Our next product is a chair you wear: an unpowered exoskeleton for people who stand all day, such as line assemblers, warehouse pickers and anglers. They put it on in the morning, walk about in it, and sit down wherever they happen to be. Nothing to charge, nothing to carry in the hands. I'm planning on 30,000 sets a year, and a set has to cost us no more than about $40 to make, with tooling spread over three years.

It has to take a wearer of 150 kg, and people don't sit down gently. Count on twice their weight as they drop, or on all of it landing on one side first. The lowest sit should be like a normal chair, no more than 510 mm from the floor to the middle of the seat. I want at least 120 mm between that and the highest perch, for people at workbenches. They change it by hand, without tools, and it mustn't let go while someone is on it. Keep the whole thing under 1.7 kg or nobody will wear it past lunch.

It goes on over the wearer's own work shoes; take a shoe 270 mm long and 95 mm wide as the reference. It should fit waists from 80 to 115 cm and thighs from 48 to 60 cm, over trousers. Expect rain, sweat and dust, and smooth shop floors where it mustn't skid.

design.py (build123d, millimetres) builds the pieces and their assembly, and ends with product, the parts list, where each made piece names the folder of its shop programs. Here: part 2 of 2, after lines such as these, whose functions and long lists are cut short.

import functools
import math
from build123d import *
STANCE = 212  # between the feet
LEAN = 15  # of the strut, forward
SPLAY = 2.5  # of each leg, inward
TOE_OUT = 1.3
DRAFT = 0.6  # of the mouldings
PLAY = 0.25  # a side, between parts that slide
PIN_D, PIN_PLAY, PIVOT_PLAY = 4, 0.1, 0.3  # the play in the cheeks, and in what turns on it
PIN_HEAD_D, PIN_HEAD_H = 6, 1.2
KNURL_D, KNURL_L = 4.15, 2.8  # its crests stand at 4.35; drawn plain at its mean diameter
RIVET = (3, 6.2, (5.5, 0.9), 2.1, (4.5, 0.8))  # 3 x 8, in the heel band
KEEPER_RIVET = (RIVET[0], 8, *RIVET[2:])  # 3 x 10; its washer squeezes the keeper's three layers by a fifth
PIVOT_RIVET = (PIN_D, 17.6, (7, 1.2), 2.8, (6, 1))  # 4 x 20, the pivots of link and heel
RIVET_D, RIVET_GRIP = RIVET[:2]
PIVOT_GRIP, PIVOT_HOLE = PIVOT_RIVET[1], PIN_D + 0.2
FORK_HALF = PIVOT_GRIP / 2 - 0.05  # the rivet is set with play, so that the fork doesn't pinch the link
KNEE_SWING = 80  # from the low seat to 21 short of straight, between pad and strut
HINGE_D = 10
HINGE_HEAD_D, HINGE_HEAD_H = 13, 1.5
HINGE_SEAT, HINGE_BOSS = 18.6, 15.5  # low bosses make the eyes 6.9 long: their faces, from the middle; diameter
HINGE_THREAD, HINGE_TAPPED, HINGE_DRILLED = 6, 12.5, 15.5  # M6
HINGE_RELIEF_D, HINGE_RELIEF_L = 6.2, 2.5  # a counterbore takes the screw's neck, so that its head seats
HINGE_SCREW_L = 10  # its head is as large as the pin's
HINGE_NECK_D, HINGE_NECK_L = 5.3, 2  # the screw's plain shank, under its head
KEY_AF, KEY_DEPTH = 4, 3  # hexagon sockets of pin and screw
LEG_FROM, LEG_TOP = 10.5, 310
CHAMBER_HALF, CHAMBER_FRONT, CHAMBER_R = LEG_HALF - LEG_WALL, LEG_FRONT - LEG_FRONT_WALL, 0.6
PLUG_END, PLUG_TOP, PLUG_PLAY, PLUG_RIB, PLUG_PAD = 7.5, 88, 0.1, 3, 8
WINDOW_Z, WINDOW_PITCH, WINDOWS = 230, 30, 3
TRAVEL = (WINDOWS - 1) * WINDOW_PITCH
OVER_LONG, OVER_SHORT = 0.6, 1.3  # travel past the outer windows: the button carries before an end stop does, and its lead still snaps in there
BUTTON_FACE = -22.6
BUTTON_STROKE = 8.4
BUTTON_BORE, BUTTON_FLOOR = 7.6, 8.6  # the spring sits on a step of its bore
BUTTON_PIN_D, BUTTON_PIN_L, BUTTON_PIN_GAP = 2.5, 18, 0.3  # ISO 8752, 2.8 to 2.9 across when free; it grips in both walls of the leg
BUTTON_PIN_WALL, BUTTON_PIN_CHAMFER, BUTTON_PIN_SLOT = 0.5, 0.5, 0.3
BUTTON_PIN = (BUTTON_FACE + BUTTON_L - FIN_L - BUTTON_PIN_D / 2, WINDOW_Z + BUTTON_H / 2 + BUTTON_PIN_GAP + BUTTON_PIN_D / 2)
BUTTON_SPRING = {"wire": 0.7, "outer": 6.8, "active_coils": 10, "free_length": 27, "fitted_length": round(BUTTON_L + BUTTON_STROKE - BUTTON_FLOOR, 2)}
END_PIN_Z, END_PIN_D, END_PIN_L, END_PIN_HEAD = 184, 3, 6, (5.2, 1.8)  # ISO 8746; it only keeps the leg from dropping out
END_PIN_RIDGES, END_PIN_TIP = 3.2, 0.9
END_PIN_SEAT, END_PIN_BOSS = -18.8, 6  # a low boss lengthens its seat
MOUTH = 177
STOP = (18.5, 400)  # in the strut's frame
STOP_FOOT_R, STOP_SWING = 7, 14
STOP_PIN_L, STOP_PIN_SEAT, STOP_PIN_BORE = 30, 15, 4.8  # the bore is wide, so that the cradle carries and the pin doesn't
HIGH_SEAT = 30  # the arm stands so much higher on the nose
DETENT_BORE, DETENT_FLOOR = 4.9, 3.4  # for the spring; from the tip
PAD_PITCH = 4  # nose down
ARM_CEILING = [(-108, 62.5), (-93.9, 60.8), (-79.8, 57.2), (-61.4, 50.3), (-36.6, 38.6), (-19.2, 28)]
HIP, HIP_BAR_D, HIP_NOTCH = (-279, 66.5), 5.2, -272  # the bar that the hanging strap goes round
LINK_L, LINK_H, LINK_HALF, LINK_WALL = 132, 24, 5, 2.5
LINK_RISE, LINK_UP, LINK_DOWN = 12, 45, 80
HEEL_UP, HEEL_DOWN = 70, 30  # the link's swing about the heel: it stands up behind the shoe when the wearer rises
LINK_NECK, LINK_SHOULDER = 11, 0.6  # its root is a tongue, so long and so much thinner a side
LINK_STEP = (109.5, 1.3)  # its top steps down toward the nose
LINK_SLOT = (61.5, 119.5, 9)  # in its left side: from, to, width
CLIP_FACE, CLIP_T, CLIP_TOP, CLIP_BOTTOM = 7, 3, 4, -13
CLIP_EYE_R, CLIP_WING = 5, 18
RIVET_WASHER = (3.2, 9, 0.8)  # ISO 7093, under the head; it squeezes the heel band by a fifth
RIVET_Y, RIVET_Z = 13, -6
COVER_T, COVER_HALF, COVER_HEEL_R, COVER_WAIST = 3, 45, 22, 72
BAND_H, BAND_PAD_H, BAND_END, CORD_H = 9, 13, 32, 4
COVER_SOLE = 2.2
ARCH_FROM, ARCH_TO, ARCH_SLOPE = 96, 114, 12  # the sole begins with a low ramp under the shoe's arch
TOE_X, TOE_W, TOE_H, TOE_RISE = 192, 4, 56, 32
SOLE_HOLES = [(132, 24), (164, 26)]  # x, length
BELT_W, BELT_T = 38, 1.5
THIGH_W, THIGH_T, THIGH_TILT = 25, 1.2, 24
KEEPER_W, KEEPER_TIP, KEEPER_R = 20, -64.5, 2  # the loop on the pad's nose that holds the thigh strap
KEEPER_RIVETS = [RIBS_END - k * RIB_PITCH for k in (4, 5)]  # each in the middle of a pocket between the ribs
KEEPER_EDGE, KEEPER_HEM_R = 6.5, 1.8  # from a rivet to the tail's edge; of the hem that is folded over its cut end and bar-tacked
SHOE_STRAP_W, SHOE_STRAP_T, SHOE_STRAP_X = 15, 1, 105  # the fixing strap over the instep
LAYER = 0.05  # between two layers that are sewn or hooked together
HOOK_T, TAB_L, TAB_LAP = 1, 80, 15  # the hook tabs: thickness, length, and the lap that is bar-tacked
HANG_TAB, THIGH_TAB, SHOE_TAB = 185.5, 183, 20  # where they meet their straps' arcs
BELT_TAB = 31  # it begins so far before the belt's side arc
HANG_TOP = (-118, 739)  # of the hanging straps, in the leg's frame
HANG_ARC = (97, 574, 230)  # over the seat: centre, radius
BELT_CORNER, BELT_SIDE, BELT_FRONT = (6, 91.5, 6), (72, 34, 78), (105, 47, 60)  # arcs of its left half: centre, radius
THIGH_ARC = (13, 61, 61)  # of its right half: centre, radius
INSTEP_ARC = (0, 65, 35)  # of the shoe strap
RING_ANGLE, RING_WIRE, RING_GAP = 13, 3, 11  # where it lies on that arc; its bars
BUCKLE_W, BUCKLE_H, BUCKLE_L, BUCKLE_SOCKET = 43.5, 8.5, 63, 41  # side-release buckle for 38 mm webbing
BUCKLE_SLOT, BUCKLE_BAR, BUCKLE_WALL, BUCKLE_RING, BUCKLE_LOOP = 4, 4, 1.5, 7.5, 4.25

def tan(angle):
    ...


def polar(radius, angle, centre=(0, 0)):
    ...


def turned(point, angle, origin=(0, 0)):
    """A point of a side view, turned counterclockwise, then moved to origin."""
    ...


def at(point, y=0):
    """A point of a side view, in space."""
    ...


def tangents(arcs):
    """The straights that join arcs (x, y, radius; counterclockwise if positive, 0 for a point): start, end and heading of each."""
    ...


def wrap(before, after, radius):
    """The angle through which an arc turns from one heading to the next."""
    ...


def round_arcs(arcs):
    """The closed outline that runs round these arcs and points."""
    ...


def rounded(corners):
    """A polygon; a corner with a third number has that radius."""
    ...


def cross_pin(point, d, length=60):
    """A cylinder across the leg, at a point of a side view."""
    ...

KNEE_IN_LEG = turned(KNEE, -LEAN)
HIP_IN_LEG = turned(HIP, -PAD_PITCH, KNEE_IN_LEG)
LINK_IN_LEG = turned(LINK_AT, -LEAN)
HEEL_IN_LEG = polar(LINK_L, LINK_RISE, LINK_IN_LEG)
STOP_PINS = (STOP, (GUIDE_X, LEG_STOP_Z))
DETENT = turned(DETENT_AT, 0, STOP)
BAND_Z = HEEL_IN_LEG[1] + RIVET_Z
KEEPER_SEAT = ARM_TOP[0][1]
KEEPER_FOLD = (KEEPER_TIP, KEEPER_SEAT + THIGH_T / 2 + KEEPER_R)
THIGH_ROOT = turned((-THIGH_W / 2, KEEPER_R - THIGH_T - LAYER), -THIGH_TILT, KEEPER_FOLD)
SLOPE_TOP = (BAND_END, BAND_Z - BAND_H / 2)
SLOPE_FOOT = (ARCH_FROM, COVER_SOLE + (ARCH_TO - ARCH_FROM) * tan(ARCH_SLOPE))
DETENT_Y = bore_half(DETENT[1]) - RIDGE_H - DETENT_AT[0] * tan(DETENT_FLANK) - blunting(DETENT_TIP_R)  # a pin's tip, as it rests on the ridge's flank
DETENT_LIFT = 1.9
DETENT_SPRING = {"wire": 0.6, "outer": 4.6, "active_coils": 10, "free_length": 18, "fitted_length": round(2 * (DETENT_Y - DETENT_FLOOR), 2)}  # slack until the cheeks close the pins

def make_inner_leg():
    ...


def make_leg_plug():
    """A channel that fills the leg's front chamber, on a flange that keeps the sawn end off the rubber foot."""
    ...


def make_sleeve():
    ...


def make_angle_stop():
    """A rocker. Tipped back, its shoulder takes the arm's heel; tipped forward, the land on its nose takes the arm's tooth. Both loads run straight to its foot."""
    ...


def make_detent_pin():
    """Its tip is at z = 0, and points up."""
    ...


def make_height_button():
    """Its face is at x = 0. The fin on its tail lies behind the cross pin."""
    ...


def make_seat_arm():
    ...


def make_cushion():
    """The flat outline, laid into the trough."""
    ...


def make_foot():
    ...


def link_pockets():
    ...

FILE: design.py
@functools.cache
def make_shoe_link():
    """A channel, open below. The heel clip's swing ends on the chin and the brow of its nose."""
    top, lean = LINK_H / 2, LINK_H / 2 * tan(DRAFT)
    down = math.radians(HEEL_DOWN + LINK_RISE)
    chin = (LINK_L + (CLIP_FACE - top * math.sin(down)) / math.cos(down), -top)
    brow = turned((CLIP_FACE, CLIP_TOP), HEEL_UP - LINK_RISE, (LINK_L, 0))
    with BuildPart() as link:
        with BuildSketch(Plane.YZ.offset(-20)):
            add(rounded([(LINK_HALF, 0), (LINK_HALF - lean, top, 2), (lean - LINK_HALF, top, 2), (-LINK_HALF, 0), (lean - LINK_HALF, -top), (LINK_HALF - lean, -top)]))
        extrude(amount=LINK_L + 40)
        with BuildSketch(Plane.XZ):
            add(round_arcs([(0, 0, top), (*chin, 0), (LINK_L, 0, CLIP_FACE - 0.3), (*brow, 0), (LINK_L - 7, top - LINK_STEP[1] - 6, 6),
                            (LINK_STEP[0] + 1, top - LINK_STEP[1], 0), (LINK_STEP[0], top, 0)]))
        extrude(amount=LINK_HALF + 1, both=True, mode=Mode.INTERSECT)
        with BuildSketch(Plane.YZ.offset(LINK_NECK)):
            neck = LINK_HALF - LINK_SHOULDER
            Polygon((neck, 0), (neck - lean, -top), (LINK_HALF + 1, -top), (LINK_HALF + 1, top), (neck - lean, top), align=None)
            mirror(about=Plane.YZ)
        extrude(amount=-LINK_H - 1, mode=Mode.SUBTRACT)
        add(link_pockets(), mode=Mode.SUBTRACT)
        with BuildSketch(Plane.XZ):
            with Locations(((LINK_SLOT[0] + LINK_SLOT[1]) / 2, 1)):
                SlotOverall(LINK_SLOT[1] - LINK_SLOT[0], LINK_SLOT[2])
        extrude(amount=-LINK_HALF - 1, taper=-1, mode=Mode.SUBTRACT)
        add([cross_pin((x, 0), PIN_D + PIVOT_PLAY) for x in (0, LINK_L)], mode=Mode.SUBTRACT)
    return link.part


@functools.cache
def make_heel_clip():
    with BuildPart() as clip:
        with BuildSketch(Plane.XZ):
            add(round_arcs([(0, 0, CLIP_EYE_R), (CLIP_FACE, CLIP_BOTTOM, 0), (CLIP_FACE + CLIP_T, CLIP_BOTTOM, 0), (CLIP_FACE + CLIP_T, CLIP_EYE_R + 0.2, 0)]))
        extrude(amount=FORK_HALF + 1, both=True)
        with BuildSketch(Plane.XY.offset(-20)):  # two cheeks
            lean = 15 * tan(DRAFT)
            Polygon((-8, LINK_HALF + PLAY + lean), (CLIP_FACE + CLIP_T, LINK_HALF + PLAY), (CLIP_FACE + CLIP_T, FORK_HALF + 0.7 * lean), (-8, FORK_HALF - 0.6 * lean), align=None)
            mirror(about=Plane.XZ)
        extrude(amount=40, mode=Mode.INTERSECT)
        with BuildSketch(Plane.YZ.offset(CLIP_FACE)):  # the back plate and its wings
            with Locations((0, (CLIP_TOP + CLIP_BOTTOM) / 2)):
                Rectangle(FORK_HALF + LINK_HALF, CLIP_TOP - CLIP_BOTTOM)
            with Locations((0, RIVET_Z)):
                SlotOverall(2 * CLIP_WING, BAND_PAD_H - 1)
            with Locations((RIVET_Y, RIVET_Z), (-RIVET_Y, RIVET_Z)):
                Circle(RIVET_D / 2 + 0.1, mode=Mode.SUBTRACT)
        extrude(amount=CLIP_T)
        add(cross_pin((0, 0), PIVOT_HOLE), mode=Mode.SUBTRACT)
    return clip.part


def slope_z(x):
    """The underside of the cords, between heel band and sole."""
    return SLOPE_TOP[1] + (x - BAND_END) * (SLOPE_FOOT[1] - SLOPE_TOP[1]) / (ARCH_FROM - BAND_END)


def cover_plan(inset):
    heel = [(COVER_HEEL_R, side * CLIP_WING, COVER_HEEL_R - inset) for side in (1, -1)]
    half = COVER_HALF - inset
    return round_arcs([*heel, (COVER_WAIST, -half, 0), (TOE_X + 10, -half, 0), (TOE_X + 10, half, 0), (COVER_WAIST, half, 0)])


def toe_arch(inset):
    with BuildSketch() as arch:
        with BuildLine():
            top = EllipticalCenterArc((0, TOE_H - TOE_RISE), COVER_HALF - inset, TOE_RISE - inset, start_angle=0, arc_size=180)
            Polyline(top @ 1, (inset - COVER_HALF, COVER_SOLE), (COVER_HALF - inset, COVER_SOLE), top @ 0)
        make_face()
    return arch.sketch


@functools.cache
def make_shoe_cover():
    """A heel band whose cords run down to a sole, and a loop over the toe."""
    front = TOE_X - TOE_W / 2
    under = [SLOPE_FOOT, (ARCH_TO, COVER_SOLE)]

    def over_arch(height):
        return [(x, z + height) for x, z in under[::-1]]

    with BuildPart() as sole:
        with BuildSketch(Plane.XZ):
            Polygon(*under, (front - 4, COVER_SOLE), (front - 4, COVER_SOLE + 2), *over_arch(2), align=None)
        extrude(amount=COVER_HALF - 1, both=True)
        with BuildSketch():
            for x, length in SOLE_HOLES:
                with Locations((x, 20), (x, -20)):
                    RectangleRounded(length, 30, 10)
        extrude(amount=20, mode=Mode.SUBTRACT)
    with BuildPart() as cover:
        with BuildSketch():
            add(cover_plan(0))
            add(cover_plan(COVER_T), mode=Mode.SUBTRACT)
        extrude(amount=BAND_Z + BAND_PAD_H)
        with BuildSketch(Plane.XZ):
            cord = (BAND_END + 12, slope_z(BAND_END + 12) + CORD_H + 1)
            add(rounded([(-1, BAND_Z - BAND_PAD_H / 2), (4, BAND_Z - BAND_PAD_H / 2), (10, SLOPE_TOP[1]), SLOPE_TOP, *under, (front, COVER_SOLE), (front, COVER_SOLE + CORD_H),
                         over_arch(CORD_H)[0], (*over_arch(CORD_H + 1)[1], 20), cord, (BAND_END - 1, BAND_Z + BAND_H / 2, 5), (10, BAND_Z + BAND_H / 2), (4, BAND_Z + BAND_PAD_H / 2), (-1, BAND_Z + BAND_PAD_H / 2)]))
        extrude(amount=COVER_HALF + 1, both=True, mode=Mode.INTERSECT)
        add(sole.part)
        with BuildSketch(Plane.YZ.offset(front)):
            add(toe_arch(0))
            add(toe_arch(COVER_T), mode=Mode.SUBTRACT)
        extrude(amount=TOE_W)
        with BuildSketch(Plane.YZ):
            with Locations((RIVET_Y, BAND_Z), (-RIVET_Y, BAND_Z)):
                Circle(RIVET_D / 2)
        extrude(amount=COVER_T, mode=Mode.SUBTRACT)
    return cover.part


# Straps. Each is a straight length of webbing or hook tape; its path is a start, the arcs that it runs round, and an end.
def strap(path, width, thickness, tab=False):
    """The strap, its width along z. With tab, its last end is cut round."""
    lines = tangents(path)
    with BuildPart() as band:
        with BuildSketch():
            with BuildLine():
                for side in (-thickness / 2, thickness / 2):
                    edges = [(polar(side, heading + 90, a), polar(side, heading + 90, b), heading) for a, b, heading in lines]
                    for a, b, _ in edges:
                        Line(a, b)
                    for (x, y, r), (_, came, before), (goes, _, after) in zip(path[1:], edges, edges[1:]):
                        ThreePointArc(came, polar(r - side, before - 90 + wrap(before, after, r) / 2, (x, y)), goes)
                for end, heading in ((lines[0][0], lines[0][2]), lines[-1][1:]):
                    Line(polar(thickness / 2, heading + 90, end), polar(thickness / 2, heading - 90, end))
            make_face()
        extrude(amount=width / 2, both=True)
        if tab:
            fillet([band.edges().sort_by_distance((*lines[-1][1], z))[0] for z in (-width / 2, width / 2)], tab_radius(width))
    return band.part


def tab_radius(width):
    return width / 2 - 2


def leaving(arc, angle, length):
    """The point that a strap reaches when it leaves an arc at this angle and runs straight on; a negative length lies before the arc."""
    x, y, r = arc
    return (*polar(length, angle + math.copysign(90, r), polar(abs(r), angle, (x, y))), 0)


def layer(arc, way, out=0.0):
    """The same arc, run counterclockwise (1) or clockwise (-1), so much further out."""
    return (arc[0], arc[1], way * (abs(arc[2]) + out))


def other_side(arc, axis):
    return tuple(-v if k == axis else v for k, v in enumerate(arc))


BELT_TILT = math.degrees(math.atan(math.sin(math.radians(TOE_OUT)) / tan(SPLAY)))  # at this tilt both hanging straps lie flat on it
BELT_TILT_IN_LEG = math.degrees(math.asin(math.sin(math.radians(BELT_TILT)) / math.cos(math.radians(SPLAY))))
BUCKLE_X = BELT_FRONT[0] + BELT_FRONT[2] + 5.6  # its middle; both layers of the belt pass under the plug's end bar
RING_R = (RING_WIRE + THIGH_T) / 2 + 0.1
RING_CENTRE = polar(THIGH_ARC[2] + RING_R, RING_ANGLE, THIGH_ARC)


def hooked(thickness):
    """From the middle of a strap to the middle of a hook tab that lies on it."""
    return (thickness + HOOK_T) / 2 + LAYER


def tab_path(arc, angle, width, before=1):
    """A hook tab: straight up to this angle of the arc, round it, and straight on for its round end."""
    nose = tab_radius(width) + 1
    return [leaving(arc, angle, -before), arc, leaving(arc, angle + math.degrees((TAB_L - before - nose) / arc[2]), nose)]


def lap_end(arc, angle):
    """The end of a strap that lies round this arc, over a tab that begins at this angle."""
    return leaving(arc, angle + math.degrees((TAB_LAP - 2) / arc[2]), 1)


BELT_RIGHT = [other_side(arc, 1) for arc in (BELT_CORNER, BELT_SIDE, BELT_FRONT)]
BELT_RIGHT_ANGLE = tangents(BELT_RIGHT)[0][2] - 90  # where its side arc begins


def hanging_path():
    """Down the belt's inside, over the seat, round the pad's bar and back up to its hook tab."""
    bend = polar(12, 180 + BELT_TILT_IN_LEG, polar(BELT_W, BELT_TILT_IN_LEG - 90, HANG_TOP))
    outer = layer(HANG_ARC, -1, 2 * hooked(BELT_T))
    neck = polar(8, HANG_TAB, leaving(outer, HANG_TAB, -TAB_LAP))
    return [(*HANG_TOP, 0), (*bend, -12), HANG_ARC, (*HIP_IN_LEG, -(HIP_BAR_D + BELT_T) / 2 - 0.15), (*neck, 8), leaving(outer, HANG_TAB, 0)]


def belt_path():
    """Its tail is hooked down along the back and the left side, to be let out; through the ladder lock of the buckle's plug, round the back, to the hook tab on the right."""
    fold = [layer(arc, -1, 2 * hooked(BELT_T)) for arc in (BELT_CORNER, BELT_SIDE, BELT_FRONT)]
    front, nip = BELT_FRONT[0] + BELT_FRONT[2], 1.6 * BELT_T
    bar = (front + BUCKLE_LOOP, BUCKLE_L / 2 - 1.5 * BUCKLE_BAR - BUCKLE_SLOT, -BUCKLE_LOOP)
    lock = (front + 2 * hooked(BELT_T) + nip, bar[1] + BUCKLE_LOOP + nip, nip)
    return [leaving(fold[0], 180, -2 * BELT_CORNER[1]), *fold, lock, bar, BELT_FRONT, BELT_SIDE, BELT_CORNER, BELT_RIGHT[0], leaving(BELT_RIGHT[1], BELT_RIGHT_ANGLE, TAB_LAP - BELT_TAB)]


def belt_patch_path():
    """Under the end of the belt's fold"""
    return [(-hooked(BELT_T), y - BELT_CORNER[1], 0) for y in (0, TAB_L)]


def belt_strap_path():
    """Its tail is tucked in along the back, to be let out; under the belt's tab, round the right side, and sewn round the bar of the buckle's socket."""
    corner = layer(BELT_RIGHT[0], 1, -2 * (BELT_T + LAYER))
    side, front = [layer(arc, 1, -2 * hooked(BELT_T)) for arc in BELT_RIGHT[1:]]
    fold = layer(front, -1, BELT_T + LAYER)
    bar = (BUCKLE_X, BUCKLE_BAR / 2 - BUCKLE_L / 2, -BUCKLE_LOOP)
    return [leaving(corner, 180, -2 * BELT_CORNER[1]), corner, side, front, bar, fold, leaving(fold, -50, 5)]


def thigh_path():
    """Sewn round the ring's lower bar; through the keeper, over the thigh, round the upper bar and back to its hook tab, to be let out."""
    lower, upper = [(*polar(side * RING_GAP / 2, RING_ANGLE + 90, RING_CENTRE), RING_R) for side in (-1, 1)]
    right, doubled, tail = layer(THIGH_ARC, -1), layer(THIGH_ARC, 1, THIGH_T + LAYER), layer(THIGH_ARC, 1, 2 * hooked(THIGH_T))
    return [leaving(doubled, -35, -5), doubled, lower, right, other_side(right, 0), right, upper, tail, other_side(tail, 0), lap_end(other_side(tail, 0), THIGH_TAB)]


def keeper_path():
    """From the hem over the rivets, round the cut end, out under the thigh strap, and back over it into the hem's fold."""
    lower, middle, upper = [KEEPER_SEAT + THIGH_T / 2 + k * (THIGH_T + LAYER) for k in range(3)]
    front, rear = KEEPER_RIVETS[0] + KEEPER_EDGE, KEEPER_RIVETS[-1] - RIVET_WASHER[1] / 2 - 0.3
    hem = (rear - 4, lower + KEEPER_HEM_R, KEEPER_HEM_R)
    crest = polar(THIGH_W, 180 - THIGH_TILT, KEEPER_FOLD)
    return [(front, upper, 0), (rear, upper + 3, -3), hem, (*KEEPER_FOLD, KEEPER_R), (*crest, KEEPER_R), (front + 0.5, middle + 4, -4), (hem[0], middle, 0)]


def shoe_strap_path():
    """Over the instep, under the cover's arch, and up to its hook tab."""
    instep, corner = INSTEP_ARC, (COVER_HALF, 5, 5)
    outer = layer(instep, 1, 2 * hooked(SHOE_STRAP_T))
    heading = tangents([corner, outer])[0][2]
    return [leaving(instep, heading - 90, -5), instep, other_side(corner, 0), corner, outer, lap_end(outer, SHOE_TAB)]


STRAPS = {  # path, width, thickness, round end
    "Waist belt": (belt_path(), BELT_W, BELT_T, False),
    "Belt strap": (belt_strap_path(), BELT_W, BELT_T, False),
    "Hanging strap": (hanging_path(), BELT_W, BELT_T, False),
    "Thigh strap": (thigh_path(), THIGH_W, THIGH_T, False),
    "Strap keeper": (keeper_path(), KEEPER_W, THIGH_T, False),
    "Shoe strap": (shoe_strap_path(), SHOE_STRAP_W, SHOE_STRAP_T, False),
    "Belt hook tab": (tab_path(layer(BELT_RIGHT[1], 1, -hooked(BELT_T)), BELT_RIGHT_ANGLE, BELT_W, BELT_TAB), BELT_W, HOOK_T, True),
    "Belt hook patch": (belt_patch_path(), BELT_W, HOOK_T, False),
    "Hanging hook tab": (tab_path(layer(HANG_ARC, -1, hooked(BELT_T)), HANG_TAB, BELT_W, TAB_LAP), BELT_W, HOOK_T, True),
    "Thigh hook tab": (tab_path(layer(other_side(THIGH_ARC, 0), 1, hooked(THIGH_T)), THIGH_TAB, THIGH_W), THIGH_W, HOOK_T, True),
    "Shoe hook tab": (tab_path(layer(INSTEP_ARC, 1, hooked(SHOE_STRAP_T)), SHOE_TAB, SHOE_STRAP_W), SHOE_STRAP_W, HOOK_T, True),
}


def make_waist_belt():
    return strap(*STRAPS["Waist belt"])


def make_belt_strap():
    return strap(*STRAPS["Belt strap"])


def make_hanging_strap():
    return strap(*STRAPS["Hanging strap"])


def make_thigh_strap():
    return strap(*STRAPS["Thigh strap"])


def make_strap_keeper():
    with BuildPart() as keeper:
        add(strap(*STRAPS["Strap keeper"]))
        with Locations(*[(x, KEEPER_SEAT, 0) for x in KEEPER_RIVETS]):
            Cylinder(RIVET_D / 2, 2 * RIVET_GRIP, rotation=(90, 0, 0), mode=Mode.SUBTRACT)
    return keeper.part


def make_shoe_strap():
    return strap(*STRAPS["Shoe strap"])


def make_belt_hook_tab():
    return strap(*STRAPS["Belt hook tab"])


def make_belt_hook_patch():
    return strap(*STRAPS["Belt hook patch"])


def make_hanging_hook_tab():
    return strap(*STRAPS["Hanging hook tab"])


def make_thigh_hook_tab():
    return strap(*STRAPS["Thigh hook tab"])


def make_shoe_hook_tab():
    return strap(*STRAPS["Shoe hook tab"])


UP, DOWN = (Align.CENTER, Align.CENTER, Align.MIN), (Align.CENTER, Align.CENTER, Align.MAX)
HINGE_L = 2 * HINGE_SEAT + 0.4  # the screw seats on the pin, and leaves the cheeks free


def make_hinge_pin():
    with BuildPart() as pin:
        Cylinder(HINGE_HEAD_D / 2, HINGE_HEAD_H, align=UP)
        fillet(pin.edges().group_by(Axis.Z)[-1], 0.6)
        Cylinder(HINGE_D / 2, HINGE_L, align=DOWN)
        chamfer(pin.edges().group_by(Axis.Z)[0], 0.5)
        with BuildSketch(Plane.XY.offset(HINGE_HEAD_H)):
            RegularPolygon(KEY_AF / 2, 6, major_radius=False)
        extrude(amount=-KEY_DEPTH, mode=Mode.SUBTRACT)
        with Locations((0, 0, -HINGE_L)):
            Cylinder(HINGE_RELIEF_D / 2, HINGE_RELIEF_L, align=UP, mode=Mode.SUBTRACT)
            Cylinder(HINGE_THREAD / 2, HINGE_TAPPED, align=UP, mode=Mode.SUBTRACT)
            Cylinder(2.5, HINGE_DRILLED, align=UP, mode=Mode.SUBTRACT)
        with Locations((0, 0, HINGE_DRILLED - HINGE_L)):
            Cone(2.5, 0, 2.5 / tan(59), align=UP, mode=Mode.SUBTRACT)
    return pin.part


def stop_pin_profile():
    """Half the section of the stop's pin, from its tip to its head, which stands on z = 0."""
    shank, knurl, head = PIN_D / 2, KNURL_D / 2, PIN_HEAD_D / 2
    return [(0, -STOP_PIN_L), (shank - 0.5, -STOP_PIN_L), (shank, 0.8 - STOP_PIN_L), (shank, -KNURL_L - 0.3), (knurl, -KNURL_L), (knurl, 0), (head, 0), (head, PIN_HEAD_H - 0.3), (head - 0.3, PIN_HEAD_H), (0, PIN_HEAD_H)]


def make_stop_pin():
    with BuildPart() as pin:
        with BuildSketch(Plane.XZ):
            Polygon(*stop_pin_profile(), align=None)
        revolve(axis=Axis.Z)
    return pin.part

def make_spring(sizes):
    with BuildPart() as spring:
        Cylinder(sizes["outer"] / 2, sizes["fitted_length"], align=UP)
        Cylinder(sizes["outer"] / 2 - sizes["wire"], sizes["fitted_length"], align=UP, mode=Mode.SUBTRACT)
    return spring.part


def make_button_spring():
    return make_spring(BUTTON_SPRING)


def make_detent_spring():
    return make_spring(DETENT_SPRING)


# Bought pieces
def make_hinge_screw():
    with BuildPart() as screw:
        Cylinder(HINGE_HEAD_D / 2, HINGE_HEAD_H, align=UP)
        fillet(screw.edges().group_by(Axis.Z)[-1], 0.6)
        Cylinder(HINGE_NECK_D / 2, HINGE_NECK_L, align=DOWN)
        with Locations((0, 0, -HINGE_NECK_L)):
            Cylinder(HINGE_THREAD / 2, HINGE_SCREW_L - HINGE_NECK_L, align=DOWN)
        chamfer(screw.edges().group_by(Axis.Z)[0], 0.6)
        with BuildSketch(Plane.XY.offset(HINGE_HEAD_H)):
            RegularPolygon(KEY_AF / 2, 6, major_radius=False)
        extrude(amount=-KEY_DEPTH, mode=Mode.SUBTRACT)
    return screw.part


def dome(d, height):
    """Half the section of a round head."""
    with BuildSketch() as half:
        with BuildLine():
            TangentArc((0, height), (d / 2, 0), tangent=(1, 0))
            Polyline((d / 2, 0), (0, 0), (0, height))
        make_face()
    return half.sketch


def make_end_pin():
    """Grooved pin to ISO 8746. A ridge stands up on both sides of each groove."""
    with BuildPart() as pin:
        with BuildSketch():
            Circle(END_PIN_D / 2)
            for side in (-17, 17):
                with PolarLocations(END_PIN_RIDGES / 2 - 0.07 * END_PIN_D, 3, start_angle=side - 90):
                    Circle(0.07 * END_PIN_D)
            with PolarLocations(END_PIN_D / 2, 3, start_angle=-90):
                Rectangle(0.2 * END_PIN_D, 0.2 * END_PIN_D, rotation=45, mode=Mode.SUBTRACT)
        extrude(amount=END_PIN_TIP - END_PIN_L)
        with Locations((0, 0, -END_PIN_L)):
            Cone(0.38 * END_PIN_D, 0.49 * END_PIN_D, END_PIN_TIP, align=UP)
        with BuildSketch(Plane.XZ):
            add(dome(*END_PIN_HEAD))
        revolve(axis=Axis.Z)
    return pin.part


def make_button_pin():
    """Slotted spring pin to ISO 8752, as it sits in its hole."""
    with BuildPart() as pin:
        Cylinder(BUTTON_PIN_D / 2, BUTTON_PIN_L, align=UP)
        chamfer(pin.edges().filter_by(GeomType.CIRCLE), BUTTON_PIN_CHAMFER, BUTTON_PIN_WALL / 2)
        Cylinder(BUTTON_PIN_D / 2 - BUTTON_PIN_WALL, BUTTON_PIN_L, align=UP, mode=Mode.SUBTRACT)
        with Locations((-BUTTON_PIN_D / 2, 0)):
            Box(BUTTON_PIN_D, BUTTON_PIN_SLOT, BUTTON_PIN_L, align=UP, mode=Mode.SUBTRACT)
    return pin.part


def set_rivet(d, grip, head, bore, roll):
    """Semi-tubular, as it is when set."""
    roll_d, roll_h = roll
    with BuildPart() as rivet:
        with BuildSketch(Plane.XZ):
            add(dome(*head))
            Rectangle(d / 2, grip, align=(Align.MIN, Align.MAX))
            add(rounded([(bore / 2, -grip), (bore / 2, -grip - roll_h, 0.5), (roll_d / 2, -grip - roll_h, 0.5), (roll_d / 2, -grip)]))
        revolve(axis=Axis.Z)
        with Locations((0, 0, -grip)):
            Cone(bore / 2, 0, 0.6, align=UP, mode=Mode.SUBTRACT)
    return rivet.part


def make_rivet():
    return set_rivet(*RIVET)


def make_keeper_rivet():
    return set_rivet(*KEEPER_RIVET)


def make_pivot_rivet():
    return set_rivet(*PIVOT_RIVET)


def make_rivet_washer():
    bore, d, thickness = RIVET_WASHER
    with BuildPart() as washer:
        Cylinder(d / 2, thickness, align=UP)
        Cylinder(bore / 2, thickness, align=UP, mode=Mode.SUBTRACT)
    return washer.part


def make_thigh_ring():
    """A rectangular loop; its bars lie along z."""
    with BuildPart() as ring:
        with BuildLine(Plane.XZ) as middle:
            x, z = RING_GAP / 2, THIGH_W / 2 + RING_WIRE
            FilletPolyline((x, -z), (x, z), (-x, z), (-x, -z), radius=2.4, close=True)
        with BuildSketch(Plane(middle.line.edges()[0] @ 0, z_dir=middle.line.edges()[0] % 0)):
            Circle(RING_WIRE / 2)
        sweep(path=middle.wire())
    return ring.part


def make_buckle_socket():
    deep = BUCKLE_SOCKET - 1.6 * BUCKLE_BAR - BUCKLE_SLOT  # the pocket for the prongs
    with BuildPart() as socket:
        with BuildSketch():
            with Locations((-BUCKLE_SOCKET / 2, 0)):
                RectangleRounded(BUCKLE_SOCKET, BUCKLE_W, 0.1 * BUCKLE_W)
            for side in (-1, 1):  # bays where fingers reach the prongs
                with Locations((-BUCKLE_RING - 0.45 * (deep - BUCKLE_RING), side * BUCKLE_W * 0.62)):
                    Ellipse(0.42 * (deep - BUCKLE_RING), 0.27 * BUCKLE_W, mode=Mode.SUBTRACT)
        extrude(amount=BUCKLE_H)
        with BuildSketch(Plane.XZ):  # thinner toward the strap
            Polygon((0, 0), (0, BUCKLE_H), (-deep * 0.7, BUCKLE_H), (-BUCKLE_SOCKET, 0.72 * BUCKLE_H), (-BUCKLE_SOCKET, 0.28 * BUCKLE_H), (-deep * 0.7, 0), align=None)
        extrude(amount=BUCKLE_W, both=True, mode=Mode.INTERSECT)
        with Locations((-deep / 2, 0, BUCKLE_H / 2)):
            Box(deep, 0.84 * BUCKLE_W, BUCKLE_H - 2 * BUCKLE_WALL, mode=Mode.SUBTRACT)
        with Locations((-BUCKLE_RING - 0.43 * (deep - BUCKLE_RING), 0, BUCKLE_H / 2)):  # the windows at the sides
            Box(0.86 * (deep - BUCKLE_RING), BUCKLE_W + 1, BUCKLE_H - 2 * BUCKLE_WALL, mode=Mode.SUBTRACT)
        with Locations((-BUCKLE_SOCKET + BUCKLE_BAR + BUCKLE_SLOT / 2, 0)):
            Box(BUCKLE_SLOT, BELT_W + 1, 3 * BUCKLE_H, mode=Mode.SUBTRACT)
    return socket.part


def make_buckle_plug():
    tip, base = BUCKLE_SOCKET - 1.6 * BUCKLE_BAR - BUCKLE_SLOT - 1, BUCKLE_L - BUCKLE_SOCKET
    arm, thick = 0.42 * BUCKLE_W - 0.2, 0.09 * BUCKLE_W
    with BuildPart() as plug:
        with BuildSketch(Plane.XY.offset(BUCKLE_WALL + 0.2)):
            for side in (-1, 1):  # prongs, each with a shoulder behind the socket's mouth
                with BuildLine():
                    Polyline((1, side * (arm - thick)), (1, side * arm), (-BUCKLE_RING - 0.2, side * arm), (-BUCKLE_RING - 0.2, side * BUCKLE_W / 2))
                    Spline((-BUCKLE_RING - 0.2, side * BUCKLE_W / 2), (-0.5 * (BUCKLE_RING + tip), side * 0.47 * BUCKLE_W), (-tip, side * 0.24 * BUCKLE_W))
                    Polyline((-tip, side * 0.24 * BUCKLE_W), (-tip, side * 0.17 * BUCKLE_W), (-0.5 * (BUCKLE_RING + tip), side * (arm - thick)), (1, side * (arm - thick)))
                make_face()
            with Locations((1 - tip * 0.42, 0)):
                Rectangle(tip * 0.84, 0.12 * BUCKLE_W)  # the guide between them
        extrude(amount=BUCKLE_H - 2 * BUCKLE_WALL - 0.4)
        with BuildSketch(Plane.XZ):  # the half that stays outside
            Polygon((0.1, 0), (0.1, BUCKLE_H), (0.2 * base, BUCKLE_H), (base, 0.7 * BUCKLE_H), (base, 0.3 * BUCKLE_H), (0.2 * base, 0), align=None)
        extrude(amount=BUCKLE_W / 2, both=True)
        fillet(plug.edges().group_by(Axis.X)[-1].filter_by(Axis.Z), 0.1 * BUCKLE_W)
        with Locations((base - 1.5 * BUCKLE_BAR - BUCKLE_SLOT, 0, BUCKLE_H / 2)):  # the ladder lock: a window, and a round bar across it
            Box(2 * BUCKLE_SLOT + BUCKLE_BAR, BELT_W + 1, 2 * BUCKLE_H, mode=Mode.SUBTRACT)
            Cylinder(BUCKLE_BAR / 2, BELT_W + 2, rotation=(90, 0, 0))
    return plug.part


# Frames. Copy 1 of a piece is on the right leg, copy 2 on the left.
LEGS = [Pos(0, side * STANCE / 2, 0) * Rot(0, 0, side * TOE_OUT) * Rot(side * SPLAY, 0, 0) for side in (-1, 1)]
STRUT = Rot(0, LEAN, 0)
ARM = Pos(at(KNEE_IN_LEG)) * Rot(0, PAD_PITCH, 0)
LINK = Pos(at(LINK_IN_LEG)) * Rot(0, -LINK_RISE, 0)
CLIP = Pos(at(HEEL_IN_LEG))
COVER = Pos(HEEL_IN_LEG[0] + CLIP_FACE + CLIP_T, 0, 0)
ACROSS = Rot(90, 0, 0)  # z to the right
FORWARD = Rot(0, 90, 0)  # z forward
HOOP = Plane((0, 0, 0), x_dir=(0, -1, 0), z_dir=(-1, 0, 0)).location  # a strap round a limb: x to the right, y up
THIGH = ARM * Pos(at(THIGH_ROOT)) * Rot(0, THIGH_TILT, 0) * HOOP
INSTEP = COVER * Pos(SHOE_STRAP_X, 0, COVER_SOLE + (ARCH_TO - SHOE_STRAP_X) * tan(ARCH_SLOPE)) * Rot(0, ARCH_SLOPE, 0) * Pos(0, 0, -SHOE_STRAP_T / 2) * HOOP
BAND_SPOTS = [COVER * Pos(RIVET_GRIP - CLIP_T, side * RIVET_Y, BAND_Z) * FORWARD for side in (-1, 1)]  # of the rivets' heads
KEEPER_SPOTS = [ARM * Pos(x, 0, ARM_CEILING[0][1] + KEEPER_RIVET[1]) for x in KEEPER_RIVETS]
BELT_TOP = (LEGS[0] * Pos(at(HANG_TOP))).position
BELT = Pos(BELT_TOP.X, 0, BELT_TOP.Z) * Rot(0, -BELT_TILT, 0) * Pos(-BELT_T, 0, 2 - BELT_W / 2)
BUCKLE = BELT * Plane((BUCKLE_X - BUCKLE_H / 2, BUCKLE_SOCKET - BUCKLE_L / 2, 0), x_dir=(0, 1, 0), z_dir=(1, 0, 0)).location

if __name__ == "__main__":
    inner_leg, leg_plug, sleeve, seat_arm, cushion, foot = make_inner_leg(), make_leg_plug(), make_sleeve(), make_seat_arm(), make_cushion(), make_foot()
    angle_stop, detent_pin, detent_spring = make_angle_stop(), make_detent_pin(), make_detent_spring()
    height_button, button_spring, end_pin = make_height_button(), make_button_spring(), make_end_pin()
    hinge_pin, hinge_screw = make_hinge_pin(), make_hinge_screw()
    shoe_link, heel_clip, shoe_cover = make_shoe_link(), make_heel_clip(), make_shoe_cover()
    stop_pin, button_pin = make_stop_pin(), make_button_pin()
    rivet, keeper_rivet, pivot_rivet, rivet_washer = make_rivet(), make_keeper_rivet(), make_pivot_rivet(), make_rivet_washer()
    hanging_strap, shoe_strap = make_hanging_strap(), make_shoe_strap()
    thigh_strap, thigh_ring, strap_keeper = make_thigh_strap(), make_thigh_ring(), make_strap_keeper()
    hanging_hook_tab, thigh_hook_tab, shoe_hook_tab = make_hanging_hook_tab(), make_thigh_hook_tab(), make_shoe_hook_tab()
    assembly = Compound(children=[
        *[leg * STRUT * inner_leg for leg in LEGS],  # Inner leg
        *[leg * STRUT * leg_plug for leg in LEGS],  # Leg plug
        *[leg * STRUT * foot for leg in LEGS],  # Foot
        *[leg * STRUT * Pos(BUTTON_FACE, 0, WINDOW_Z) * height_button for leg in LEGS],  # Height button
        *[leg * STRUT * Pos(BUTTON_FACE + BUTTON_FLOOR, 0, WINDOW_Z) * FORWARD * button_spring for leg in LEGS],  # Button spring
        *[leg * STRUT * Pos(at(BUTTON_PIN)) * ACROSS * Pos(0, 0, -BUTTON_PIN_L / 2) * button_pin for leg in LEGS],  # Button pin
        *[leg * STRUT * sleeve for leg in LEGS],  # Sleeve
        *[leg * STRUT * Pos(END_PIN_SEAT, 0, END_PIN_Z) * Rot(0, -90, 0) * end_pin for leg in LEGS],  # End pin
        *[leg * STRUT * Pos(at(STOP)) * angle_stop for leg in LEGS],  # Angle stop
        *[leg * STRUT * Pos(at(spot, STOP_PIN_SEAT)) * Rot(-90, 0, 0) * stop_pin for spot in STOP_PINS for leg in LEGS],  # Stop pin
        *[leg * STRUT * Pos(at(DETENT, DETENT_Y - DETENT_FLOOR)) * ACROSS * detent_spring for leg in LEGS],  # Detent spring
        *[leg * STRUT * Pos(at(DETENT, side * DETENT_Y)) * Rot(-side * 90, 0, 0) * detent_pin for leg in LEGS for side in (-1, 1)],  # Detent pin
        *[leg * ARM * seat_arm for leg in LEGS],  # Seat arm
        *[leg * ARM * cushion for leg in LEGS],  # Cushion
        *[leg * ARM * Pos(0, HINGE_SEAT, 0) * Rot(-90, 0, 0) * hinge_pin for leg in LEGS],  # Hinge pin
        *[leg * ARM * Pos(0, HINGE_SEAT - HINGE_L, 0) * ACROSS * hinge_screw for leg in LEGS],  # Hinge screw, thread lock
        *[leg * LINK * shoe_link for leg in LEGS],  # Shoe link
        *[leg * LINK * ACROSS * Pos(0, 0, PIVOT_GRIP / 2) * pivot_rivet for leg in LEGS],  # Link rivet
        *[leg * CLIP * heel_clip for leg in LEGS],  # Heel clip
        *[leg * CLIP * ACROSS * Pos(0, 0, PIVOT_GRIP / 2) * pivot_rivet for leg in LEGS],  # Heel rivet
        *[leg * COVER * shoe_cover for leg in LEGS],  # Shoe cover
        *[leg * spot * rivet for spot in BAND_SPOTS for leg in LEGS],  # Rivet
        *[leg * spot * keeper_rivet for spot in KEEPER_SPOTS for leg in LEGS],  # Keeper rivet
        *[leg * spot * Pos(0, 0, -RIVET_WASHER[2]) * rivet_washer for spot in BAND_SPOTS + KEEPER_SPOTS for leg in LEGS],  # Rivet washer
        *[leg * INSTEP * shoe_strap for leg in LEGS],  # Shoe strap
        *[leg * INSTEP * shoe_hook_tab for leg in LEGS],  # Shoe hook tab
        *[leg * ARM * ACROSS * strap_keeper for leg in LEGS],  # Strap keeper
        *[leg * THIGH * thigh_strap for leg in LEGS],  # Thigh strap
        *[leg * THIGH * thigh_hook_tab for leg in LEGS],  # Thigh hook tab
        *[leg * THIGH * Pos(RING_CENTRE) * Rot(0, 0, RING_ANGLE + 90) * thigh_ring for leg in LEGS],  # Thigh ring
        *[leg * ACROSS * hanging_strap for leg in LEGS],  # Hanging strap
        *[leg * ACROSS * hanging_hook_tab for leg in LEGS],  # Hanging hook tab
        BELT * make_waist_belt(),  # Waist belt-1
        BELT * make_belt_hook_tab(),  # Belt hook tab-1
        BELT * make_belt_hook_patch(),  # Belt hook patch-1
        BELT * make_belt_strap(),  # Belt strap-1
        BUCKLE * make_buckle_socket(),  # Buckle socket-1
        BUCKLE * make_buckle_plug(),  # Buckle plug-1
    ])

    def place(n, frame, point=(0, 0, 0)):
        return [round(v, 3) for v in (LEGS[n - 1] * frame * Pos(*point)).position]

    def way(n, frame, direction):
        return [round(b - a, 5) for a, b in zip((LEGS[n - 1] * frame).position, (LEGS[n - 1] * frame * Pos(*direction)).position)]

    def copies(n, *names):
        return [f"{name}-{n}" for name in names]

    def pair(n, name):
        return [f"{name}-{2 * n - 1}", f"{name}-{2 * n}"]

    def riveted(n, name):
        """A leg's two rivets of that name, each after its washer."""
        return [copy for k in (n, n + 2) for copy in (f"Rivet washer-{k if name == 'Rivet' else k + 2 * len(BAND_SPOTS)}", f"{name}-{k}")]

    def leg_stop(n):
        return f"Stop pin-{n + 2}"

    def detents(n, side):
        """Each detent pin of a leg: its body, its copy, and the cheek that it points at."""
        return [(f"{side} detent {k + 1}", copy, cheek) for k, (copy, cheek) in enumerate(zip(pair(n, "Detent pin"), (-1, 1)))]

    def leg_bodies(n, side):
        # The hinge pin with its screw and the pivots' rivets are captive but free to turn
        return {
            f"{side} shoe": copies(n, "Shoe cover", "Shoe strap", "Shoe hook tab", "Heel clip", "Heel rivet") + riveted(n, "Rivet"),
            f"{side} link": copies(n, "Shoe link"),
            f"{side} leg": copies(n, "Inner leg", "Leg plug", "Foot", "Link rivet", "Button pin", "Button spring"),
            f"{side} button": copies(n, "Height button"),
            f"{side} sleeve": copies(n, "Sleeve", "End pin", "Stop pin", "Hinge pin", "Hinge screw, thread lock") + [leg_stop(n)],
            f"{side} stop": copies(n, "Angle stop", "Detent spring"),
            **{body: [copy] for body, copy, _ in detents(n, side)},
            f"{side} arm": copies(n, "Seat arm", "Cushion", "Strap keeper", "Thigh strap", "Thigh hook tab", "Thigh ring") + riveted(n, "Keeper rivet"),
        }

    def leg_joints(n, side):
        """The chain runs from the right shoe up to the waist and down to the left shoe; like values give like poses."""

        def chain(name, kind, lower, upper, point, axis, span, **more):
            lower, upper = f"{side} {lower}", upper if upper == "waist" else f"{side} {upper}"
            on, moves, sign = (lower, upper, 1) if n == 1 else (upper, lower, -1)
            return {"name": f"{side} {name}", "type": kind, "on": on, "moves": moves, "at": point, "axis": [sign * v for v in axis], "range": span, **more}

        across, up = way(n, STRUT, (0, 1, 0)), way(n, STRUT, (0, 0, 1))
        return [
            chain("heel", "hinge", "shoe", "link", place(n, CLIP), across, [-HEEL_DOWN, HEEL_UP], holds_by="load", lifted=True),
            chain("link pivot", "hinge", "link", "leg", place(n, LINK), across, [-LINK_DOWN, LINK_UP], holds_by="load", lifted=True),
            chain("height", "slide", "leg", "sleeve", place(n, STRUT, (0, 0, MOUTH)), up, [-TRAVEL - OVER_SHORT, OVER_LONG], after={f"{side} button": BUTTON_STROKE}, holds_by=copies(n, "Height button", "Sleeve"), lifted=True),
            chain("knee", "hinge", "sleeve", "arm", place(n, ARM), across, [0, KNEE_SWING], holds_by="load", lifted=True),
            # There is no hinge at the hip: the hanging strap bends, and slips round the pad's bar
            chain("hip", "hinge", "arm", "waist", place(n, ARM, at(HIP)), [-v for v in across], [-10, 80], slack=True, holds_by="load", lifted=True),
        ][:: 1 if n == 1 else -1] + [
            {"name": f"{side} button", "type": "slide", "on": f"{side} leg", "moves": f"{side} button", "at": place(n, STRUT, (BUTTON_FACE, 0, WINDOW_Z)), "axis": way(n, STRUT, (1, 0, 0)), "range": [0, BUTTON_STROKE]},
            {"name": f"{side} seat angle", "type": "hinge", "on": f"{side} sleeve", "moves": f"{side} stop", "at": place(n, STRUT, at(STOP)), "axis": across, "range": [0, STOP_SWING],
             "after": {f"{side} knee": 60}, "holds_by": [pair(n, "Detent pin")[0], f"Sleeve-{n}"]},
            *[{"name": body, "type": "slide", "on": f"{side} stop", "moves": body, "at": place(n, STRUT, at(DETENT, cheek * DETENT_Y)), "axis": way(n, STRUT, (0, -cheek, 0)), "range": [0, DETENT_LIFT]}
              for body, _, cheek in detents(n, side)],
        ]

    def leg_stops(n, side):
        return [{"joint": f"{side} {joint}", "at": value, "between": copies(n, *between)} for joint, value, *between in (
            ("heel", -HEEL_DOWN, "Heel clip", "Shoe link"), ("heel", HEEL_UP, "Heel clip", "Shoe link"),
            ("link pivot", -LINK_DOWN, "Shoe link", "Leg plug"), ("link pivot", LINK_UP, "Shoe link", "Leg plug"),
            ("height", OVER_LONG, "End pin", "Inner leg"),
            ("knee", 0, "Seat arm", "Angle stop"), ("knee", KNEE_SWING, "Seat arm", "Sleeve"),
            ("button", 0, "Height button", "Button pin"), ("button", BUTTON_STROKE, "Height button", "Inner leg"),
            ("seat angle", 0, "Angle stop", "Sleeve"), ("seat angle", STOP_SWING, "Angle stop", "Sleeve"))
        ] + [{"joint": f"{side} height", "at": -TRAVEL - OVER_SHORT, "between": [leg_stop(n), f"Inner leg-{n}"]}]

    def leg_joins(n):
        return [[*copies(n, a, b), how] for a, b, how in (
            ("Leg plug", "Inner leg", "snap"), ("Foot", "Inner leg", "press"), ("Button pin", "Inner leg", "press"), ("End pin", "Sleeve", "press"), ("Stop pin", "Sleeve", "press"),
            ("Cushion", "Seat arm", "glue"), ("Thigh strap", "Thigh ring", "sew"), ("Thigh strap", "Strap keeper", "sew"), ("Shoe strap", "Shoe cover", "sew"),
            ("Thigh hook tab", "Thigh strap", "sew"), ("Shoe hook tab", "Shoe strap", "sew"), ("Hanging hook tab", "Hanging strap", "sew"))
        ] + [[leg_stop(n), f"Sleeve-{n}", "press"], [f"Hanging strap-{n}", "Waist belt-1", "sew"]]

    def leg_springs(n, side):
        detent_ends = [[body, place(n, STRUT, at(DETENT, cheek * (DETENT_Y - DETENT_FLOOR)))] for body, _, cheek in detents(n, side)]
        return [
            {"copy": f"Button spring-{n}", "from": [f"{side} leg", place(n, STRUT, (CHAMBER_FRONT, 0, WINDOW_Z))], "to": [f"{side} button", place(n, STRUT, (BUTTON_FACE + BUTTON_FLOOR, 0, WINDOW_Z))]},
            {"copy": f"Detent spring-{n}", "from": detent_ends[0], "to": detent_ends[1]},
        ]

    def leg_order(n, side):
        back, front, left, right, up, down = [way(n, STRUT, d) for d in ((-1, 0, 0), (1, 0, 0), (0, 1, 0), (0, -1, 0), (0, 0, 1), (0, 0, -1))]
        ahead, above = way(n, CLIP, (1, 0, 0)), way(n, ARM, (0, 0, 1))

        def put(name, source=None, travel=None, **more):
            name = name if name[0] == "@" or name[-1].isdigit() else f"{name}-{n}"
            return {"put": [name], **({"from": source, "travel": travel} if source else {}), **more}

        pins = pair(n, "Detent pin")
        return [
            {"group": f"{side} stop", "steps": [put("Angle stop"), put("Detent spring", right, 25), put(pins[0], right, 15), put(pins[1], left, 15)]},  # greased, and the spring is still slack
            {"group": f"{side} arm", "steps": [put("Seat arm"), put("Strap keeper", above, 20), *[put(name, above, 15) for name in riveted(n, "Keeper rivet")], put("Cushion", above, 30)]},
            {"group": f"{side} shoe", "steps": [put("Heel clip"), put("Shoe cover", ahead, 20), *[put(name, ahead, 15) for name in riveted(n, "Rivet")],
                                                 put("Shoe strap", in_place="threaded"), put("Shoe hook tab", in_place="threaded")]},
            {"group": f"{side} leg", "steps": [
                put("Inner leg"), put("Leg plug", down, PLUG_TOP), put("Button spring", back, 35), put("Height button", back, 35), put("Button pin", right, 25),
                put("Sleeve", up, LEG_TOP - MOUTH + 10, aside={f"Height button-{n}": [BUTTON_STROKE * v for v in front]}), put("End pin", back, 15),
                put(f"@{side} stop", up, 100), put("Stop pin", left, 35), put(leg_stop(n), left, 35),
                put(f"@{side} arm", up, 70), put("Hinge pin", left, 45), put("Hinge screw, thread lock", right, 20),
                put("Foot", down, 20), put("Shoe link", way(n, LINK, (1, 0, 0)), 30), put("Link rivet", right, 25),
                put(f"@{side} shoe", ahead, 25), put("Heel rivet", right, 25),
                put("Thigh ring", right, 30), put("Thigh strap", in_place="threaded"), put("Thigh hook tab", in_place="threaded")]},
        ]

    def both(pose):
        return {f"{side} {joint}": value for _, side in SIDES for joint, value in pose.items()}

    SIDES = ((1, "right"), (2, "left"))
    SEATED = {"heel": 0, "link pivot": 0, "knee": 0, "hip": 0}
    STANDING = {"heel": 67, "link pivot": -78, "knee": 78, "hip": 67}
    PERCHED = {"heel": 0.5, "link pivot": -3.5, "knee": HIGH_SEAT, "hip": HIGH_SEAT - 3}
    NYLON, BLACK, YELLOW, WEBBING = "PA6-GF30", "#262322 plastic", "#dcd43c plastic", "#1f1e1e fabric"
    BLACK_ZINC = "blackened steel"  # zinc plating with a black passivation
    product = {
        "name": "Wearable passive chair exoskeleton",
        "yearly": 30000,
        "pieces": {
            "Seat arm": {"folder": "seat_arm", "material": NYLON, "finish": BLACK},
            "Sleeve": {"folder": "sleeve", "material": NYLON, "finish": BLACK},
            "Inner leg": {"folder": "inner_leg", "material": "aluminium 6061-T6", "finish": "black anodised"},
            "Leg plug": {"folder": "leg_plug", "material": NYLON, "finish": BLACK},
            "Angle stop": {"folder": "angle_stop", "material": NYLON, "finish": YELLOW},
            "Height button": {"folder": "height_button", "material": NYLON, "finish": YELLOW},
            "Detent pin": {"folder": "detent_pin", "material": "acetal (POM)", "finish": "black plastic"},
            "Shoe link": {"folder": "shoe_link", "material": NYLON, "finish": BLACK},
            "Heel clip": {"folder": "heel_clip", "material": NYLON, "finish": BLACK},
            "Foot": {"folder": "foot", "material": "rubber NR", "finish": "black rubber"},
            "Shoe cover": {"folder": "shoe_cover", "material": "rubber EPDM", "finish": "black rubber"},
            "Cushion": {"folder": "cushion", "material": "foam", "finish": "black foam"},  # self-adhesive EVA
            "Hinge pin": {"folder": "hinge_pin", "material": "cold-heading steel C10C", "finish": BLACK_ZINC,
                          "threads": [{"male": False, "d": HINGE_THREAD, "pitch": 1, "from": [0, 0, HINGE_RELIEF_L - HINGE_L], "to": [0, 0, HINGE_TAPPED - HINGE_L]}]},
            "Stop pin": {"folder": "stop_pin", "material": "bolt steel 23MnB4", "finish": BLACK_ZINC},
            "Button spring": {"folder": "button_spring", "material": "stainless steel 304", "finish": "stainless steel"},
            "Detent spring": {"folder": "detent_spring", "material": "stainless steel 304", "finish": "stainless steel"},
            **{name: {"folder": name.lower().replace(" ", "_"), "material": "fabric", "finish": WEBBING} for name in STRAPS},  # loop-faced nylon webbing, and nylon hook tape
            "Hinge screw, thread lock": {"bought": "furniture connector bolt M6 x 10, flat head 13 x 1.5, 4 mm hexagon socket, black zinc", "material": "steel", "finish": BLACK_ZINC, "grams": 3.4,
                                         "threads": [{"male": True, "d": HINGE_THREAD, "pitch": 1, "from": [0, 0, -HINGE_NECK_L], "to": [0, 0, -HINGE_SCREW_L]}]},
            "Button pin": {"bought": "slotted spring pin ISO 8752 2.5 x 18, heavy duty, 4.38 kN", "material": "spring steel", "finish": "oiled spring steel", "grams": 0.41},
            "End pin": {"bought": "grooved pin 3 x 6, round head, steel, black zinc, ISO 8746", "material": "mild steel", "finish": BLACK_ZINC, "grams": 0.5},
            "Rivet": {"bought": "semi-tubular rivet 3 x 8, oval head, steel, grips 6.2", "material": "mild steel", "finish": BLACK_ZINC, "grams": 0.48, "set": True},
            "Keeper rivet": {"bought": "semi-tubular rivet 3 x 10, oval head, steel, grips 8", "material": "mild steel", "finish": BLACK_ZINC, "grams": 0.59, "set": True},
            "Rivet washer": {"bought": "large or penny washer ISO7093 M3, 9 x 0.8, black zinc", "material": "mild steel", "finish": BLACK_ZINC, "grams": 0.35},
            "Link rivet": {"bought": "semi-tubular rivet 4 x 20, oval head, steel, bright zinc, grips 17.6", "material": "mild steel", "finish": "zinc steel", "grams": 2, "set": True},
            "Heel rivet": {"bought": "semi-tubular rivet 4 x 20, oval head, steel, black zinc, grips 17.6", "material": "mild steel", "finish": BLACK_ZINC, "grams": 2, "set": True},
            "Thigh ring": {"bought": "rectangular strap loop 25 mm, acetal, black", "material": "pom", "finish": "black plastic", "grams": 0.8},
            "Buckle socket": {"bought": "side-release buckle 38 mm with ladder lock, acetal, black", "material": "pom", "finish": "black plastic", "grams": 6.4},
            "Buckle plug": {"bought": "side-release buckle 38 mm with ladder lock, acetal, black", "material": "pom", "finish": "black plastic", "grams": 5.6},
        },
        "bodies": {
            **leg_bodies(*SIDES[0]),
            "waist": [*copies(1, "Waist belt", "Belt hook tab", "Belt hook patch", "Belt strap", "Buckle socket", "Buckle plug"), *pair(1, "Hanging strap"), *pair(1, "Hanging hook tab")],
            **leg_bodies(*SIDES[1])},
        "joins": [  # a hook tab is sewn to its own strap, and only pressed on the loop face that it closes
            *leg_joins(1), *leg_joins(2), ["Belt strap-1", "Buckle socket-1", "sew"],
            ["Waist belt-1", "Buckle plug-1", "clamp"],  # the ladder lock grips the webbing under pull, and lets it run when lifted
            ["Belt hook tab-1", "Waist belt-1", "sew"], ["Belt hook patch-1", "Waist belt-1", "sew"],
        ],
        "joints": [joint for leg in SIDES for joint in leg_joints(*leg)],
        "stops": [stop for leg in SIDES for stop in leg_stops(*leg)],
        "springs": [spring for leg in SIDES for spring in leg_springs(*leg)],
        "followers": [{"joint": body, "between": [copy, f"Sleeve-{n}"], "toward": -1} for n, side in SIDES for body, copy, _ in detents(n, side)],
        "order": [
            *leg_order(*SIDES[0]), *leg_order(*SIDES[1]),
            {"put": ["@right leg"]},
            *[{"put": [copy], "in_place": "threaded"} for copy in copies(1, "Hanging strap", "Hanging hook tab")],
            {"put": ["Buckle socket-1", "Buckle plug-1"], "from": [1, 0, 0], "travel": 30},
            *[{"put": [copy], "in_place": "threaded"} for copy in copies(1, "Waist belt", "Belt hook patch", "Belt hook tab", "Belt strap")],
            {"put": ["@left leg"], "from": [0, 1, 0], "travel": 100},
            *[{"put": [copy], "in_place": "threaded"} for copy in copies(2, "Hanging strap", "Hanging hook tab")],
        ],
        "show": [
            {"move": both(STANDING), "seconds": 1.3},
            {"move": {"left hip": 42, "left knee": 45, "left link pivot": -55, "left heel": 58}, "seconds": 0.6},
            {"move": both(STANDING), "seconds": 0.6},
            {"move": both({"seat angle": STOP_SWING, "button": BUTTON_STROKE}), "seconds": 0.4},
            {"move": both({"height": -WINDOW_PITCH}), "seconds": 0.5},
            {"move": both({"button": 0}), "seconds": 0.2},
            {"move": both(PERCHED), "seconds": 0.9},
            {"move": both(STANDING), "seconds": 0.7},
            {"move": both({"seat angle": 0, "button": BUTTON_STROKE}), "seconds": 0.3},
            {"move": both({"height": 0}), "seconds": 0.4},
            {"move": both({"button": 0}), "seconds": 0.2},
            {"move": both(SEATED), "seconds": 1.2},
        ],
        "stands": False,  # it is worn: the two feet carry the load, and the wearer's own legs keep the balance
        "carries": [{"on": ["Cushion-1", "Cushion-2"], "newtons": 1472}],  # a wearer of 150 kg
        "spec": {"grams": 1530, "loads": [{"joint": f"{side} knee", "newton_metres": 262} for _, side in SIDES]},  # on the low seat, with that wearer sitting down at 2 g or on one leg first (186 N m on the high seat); sitting still is half of it
    }
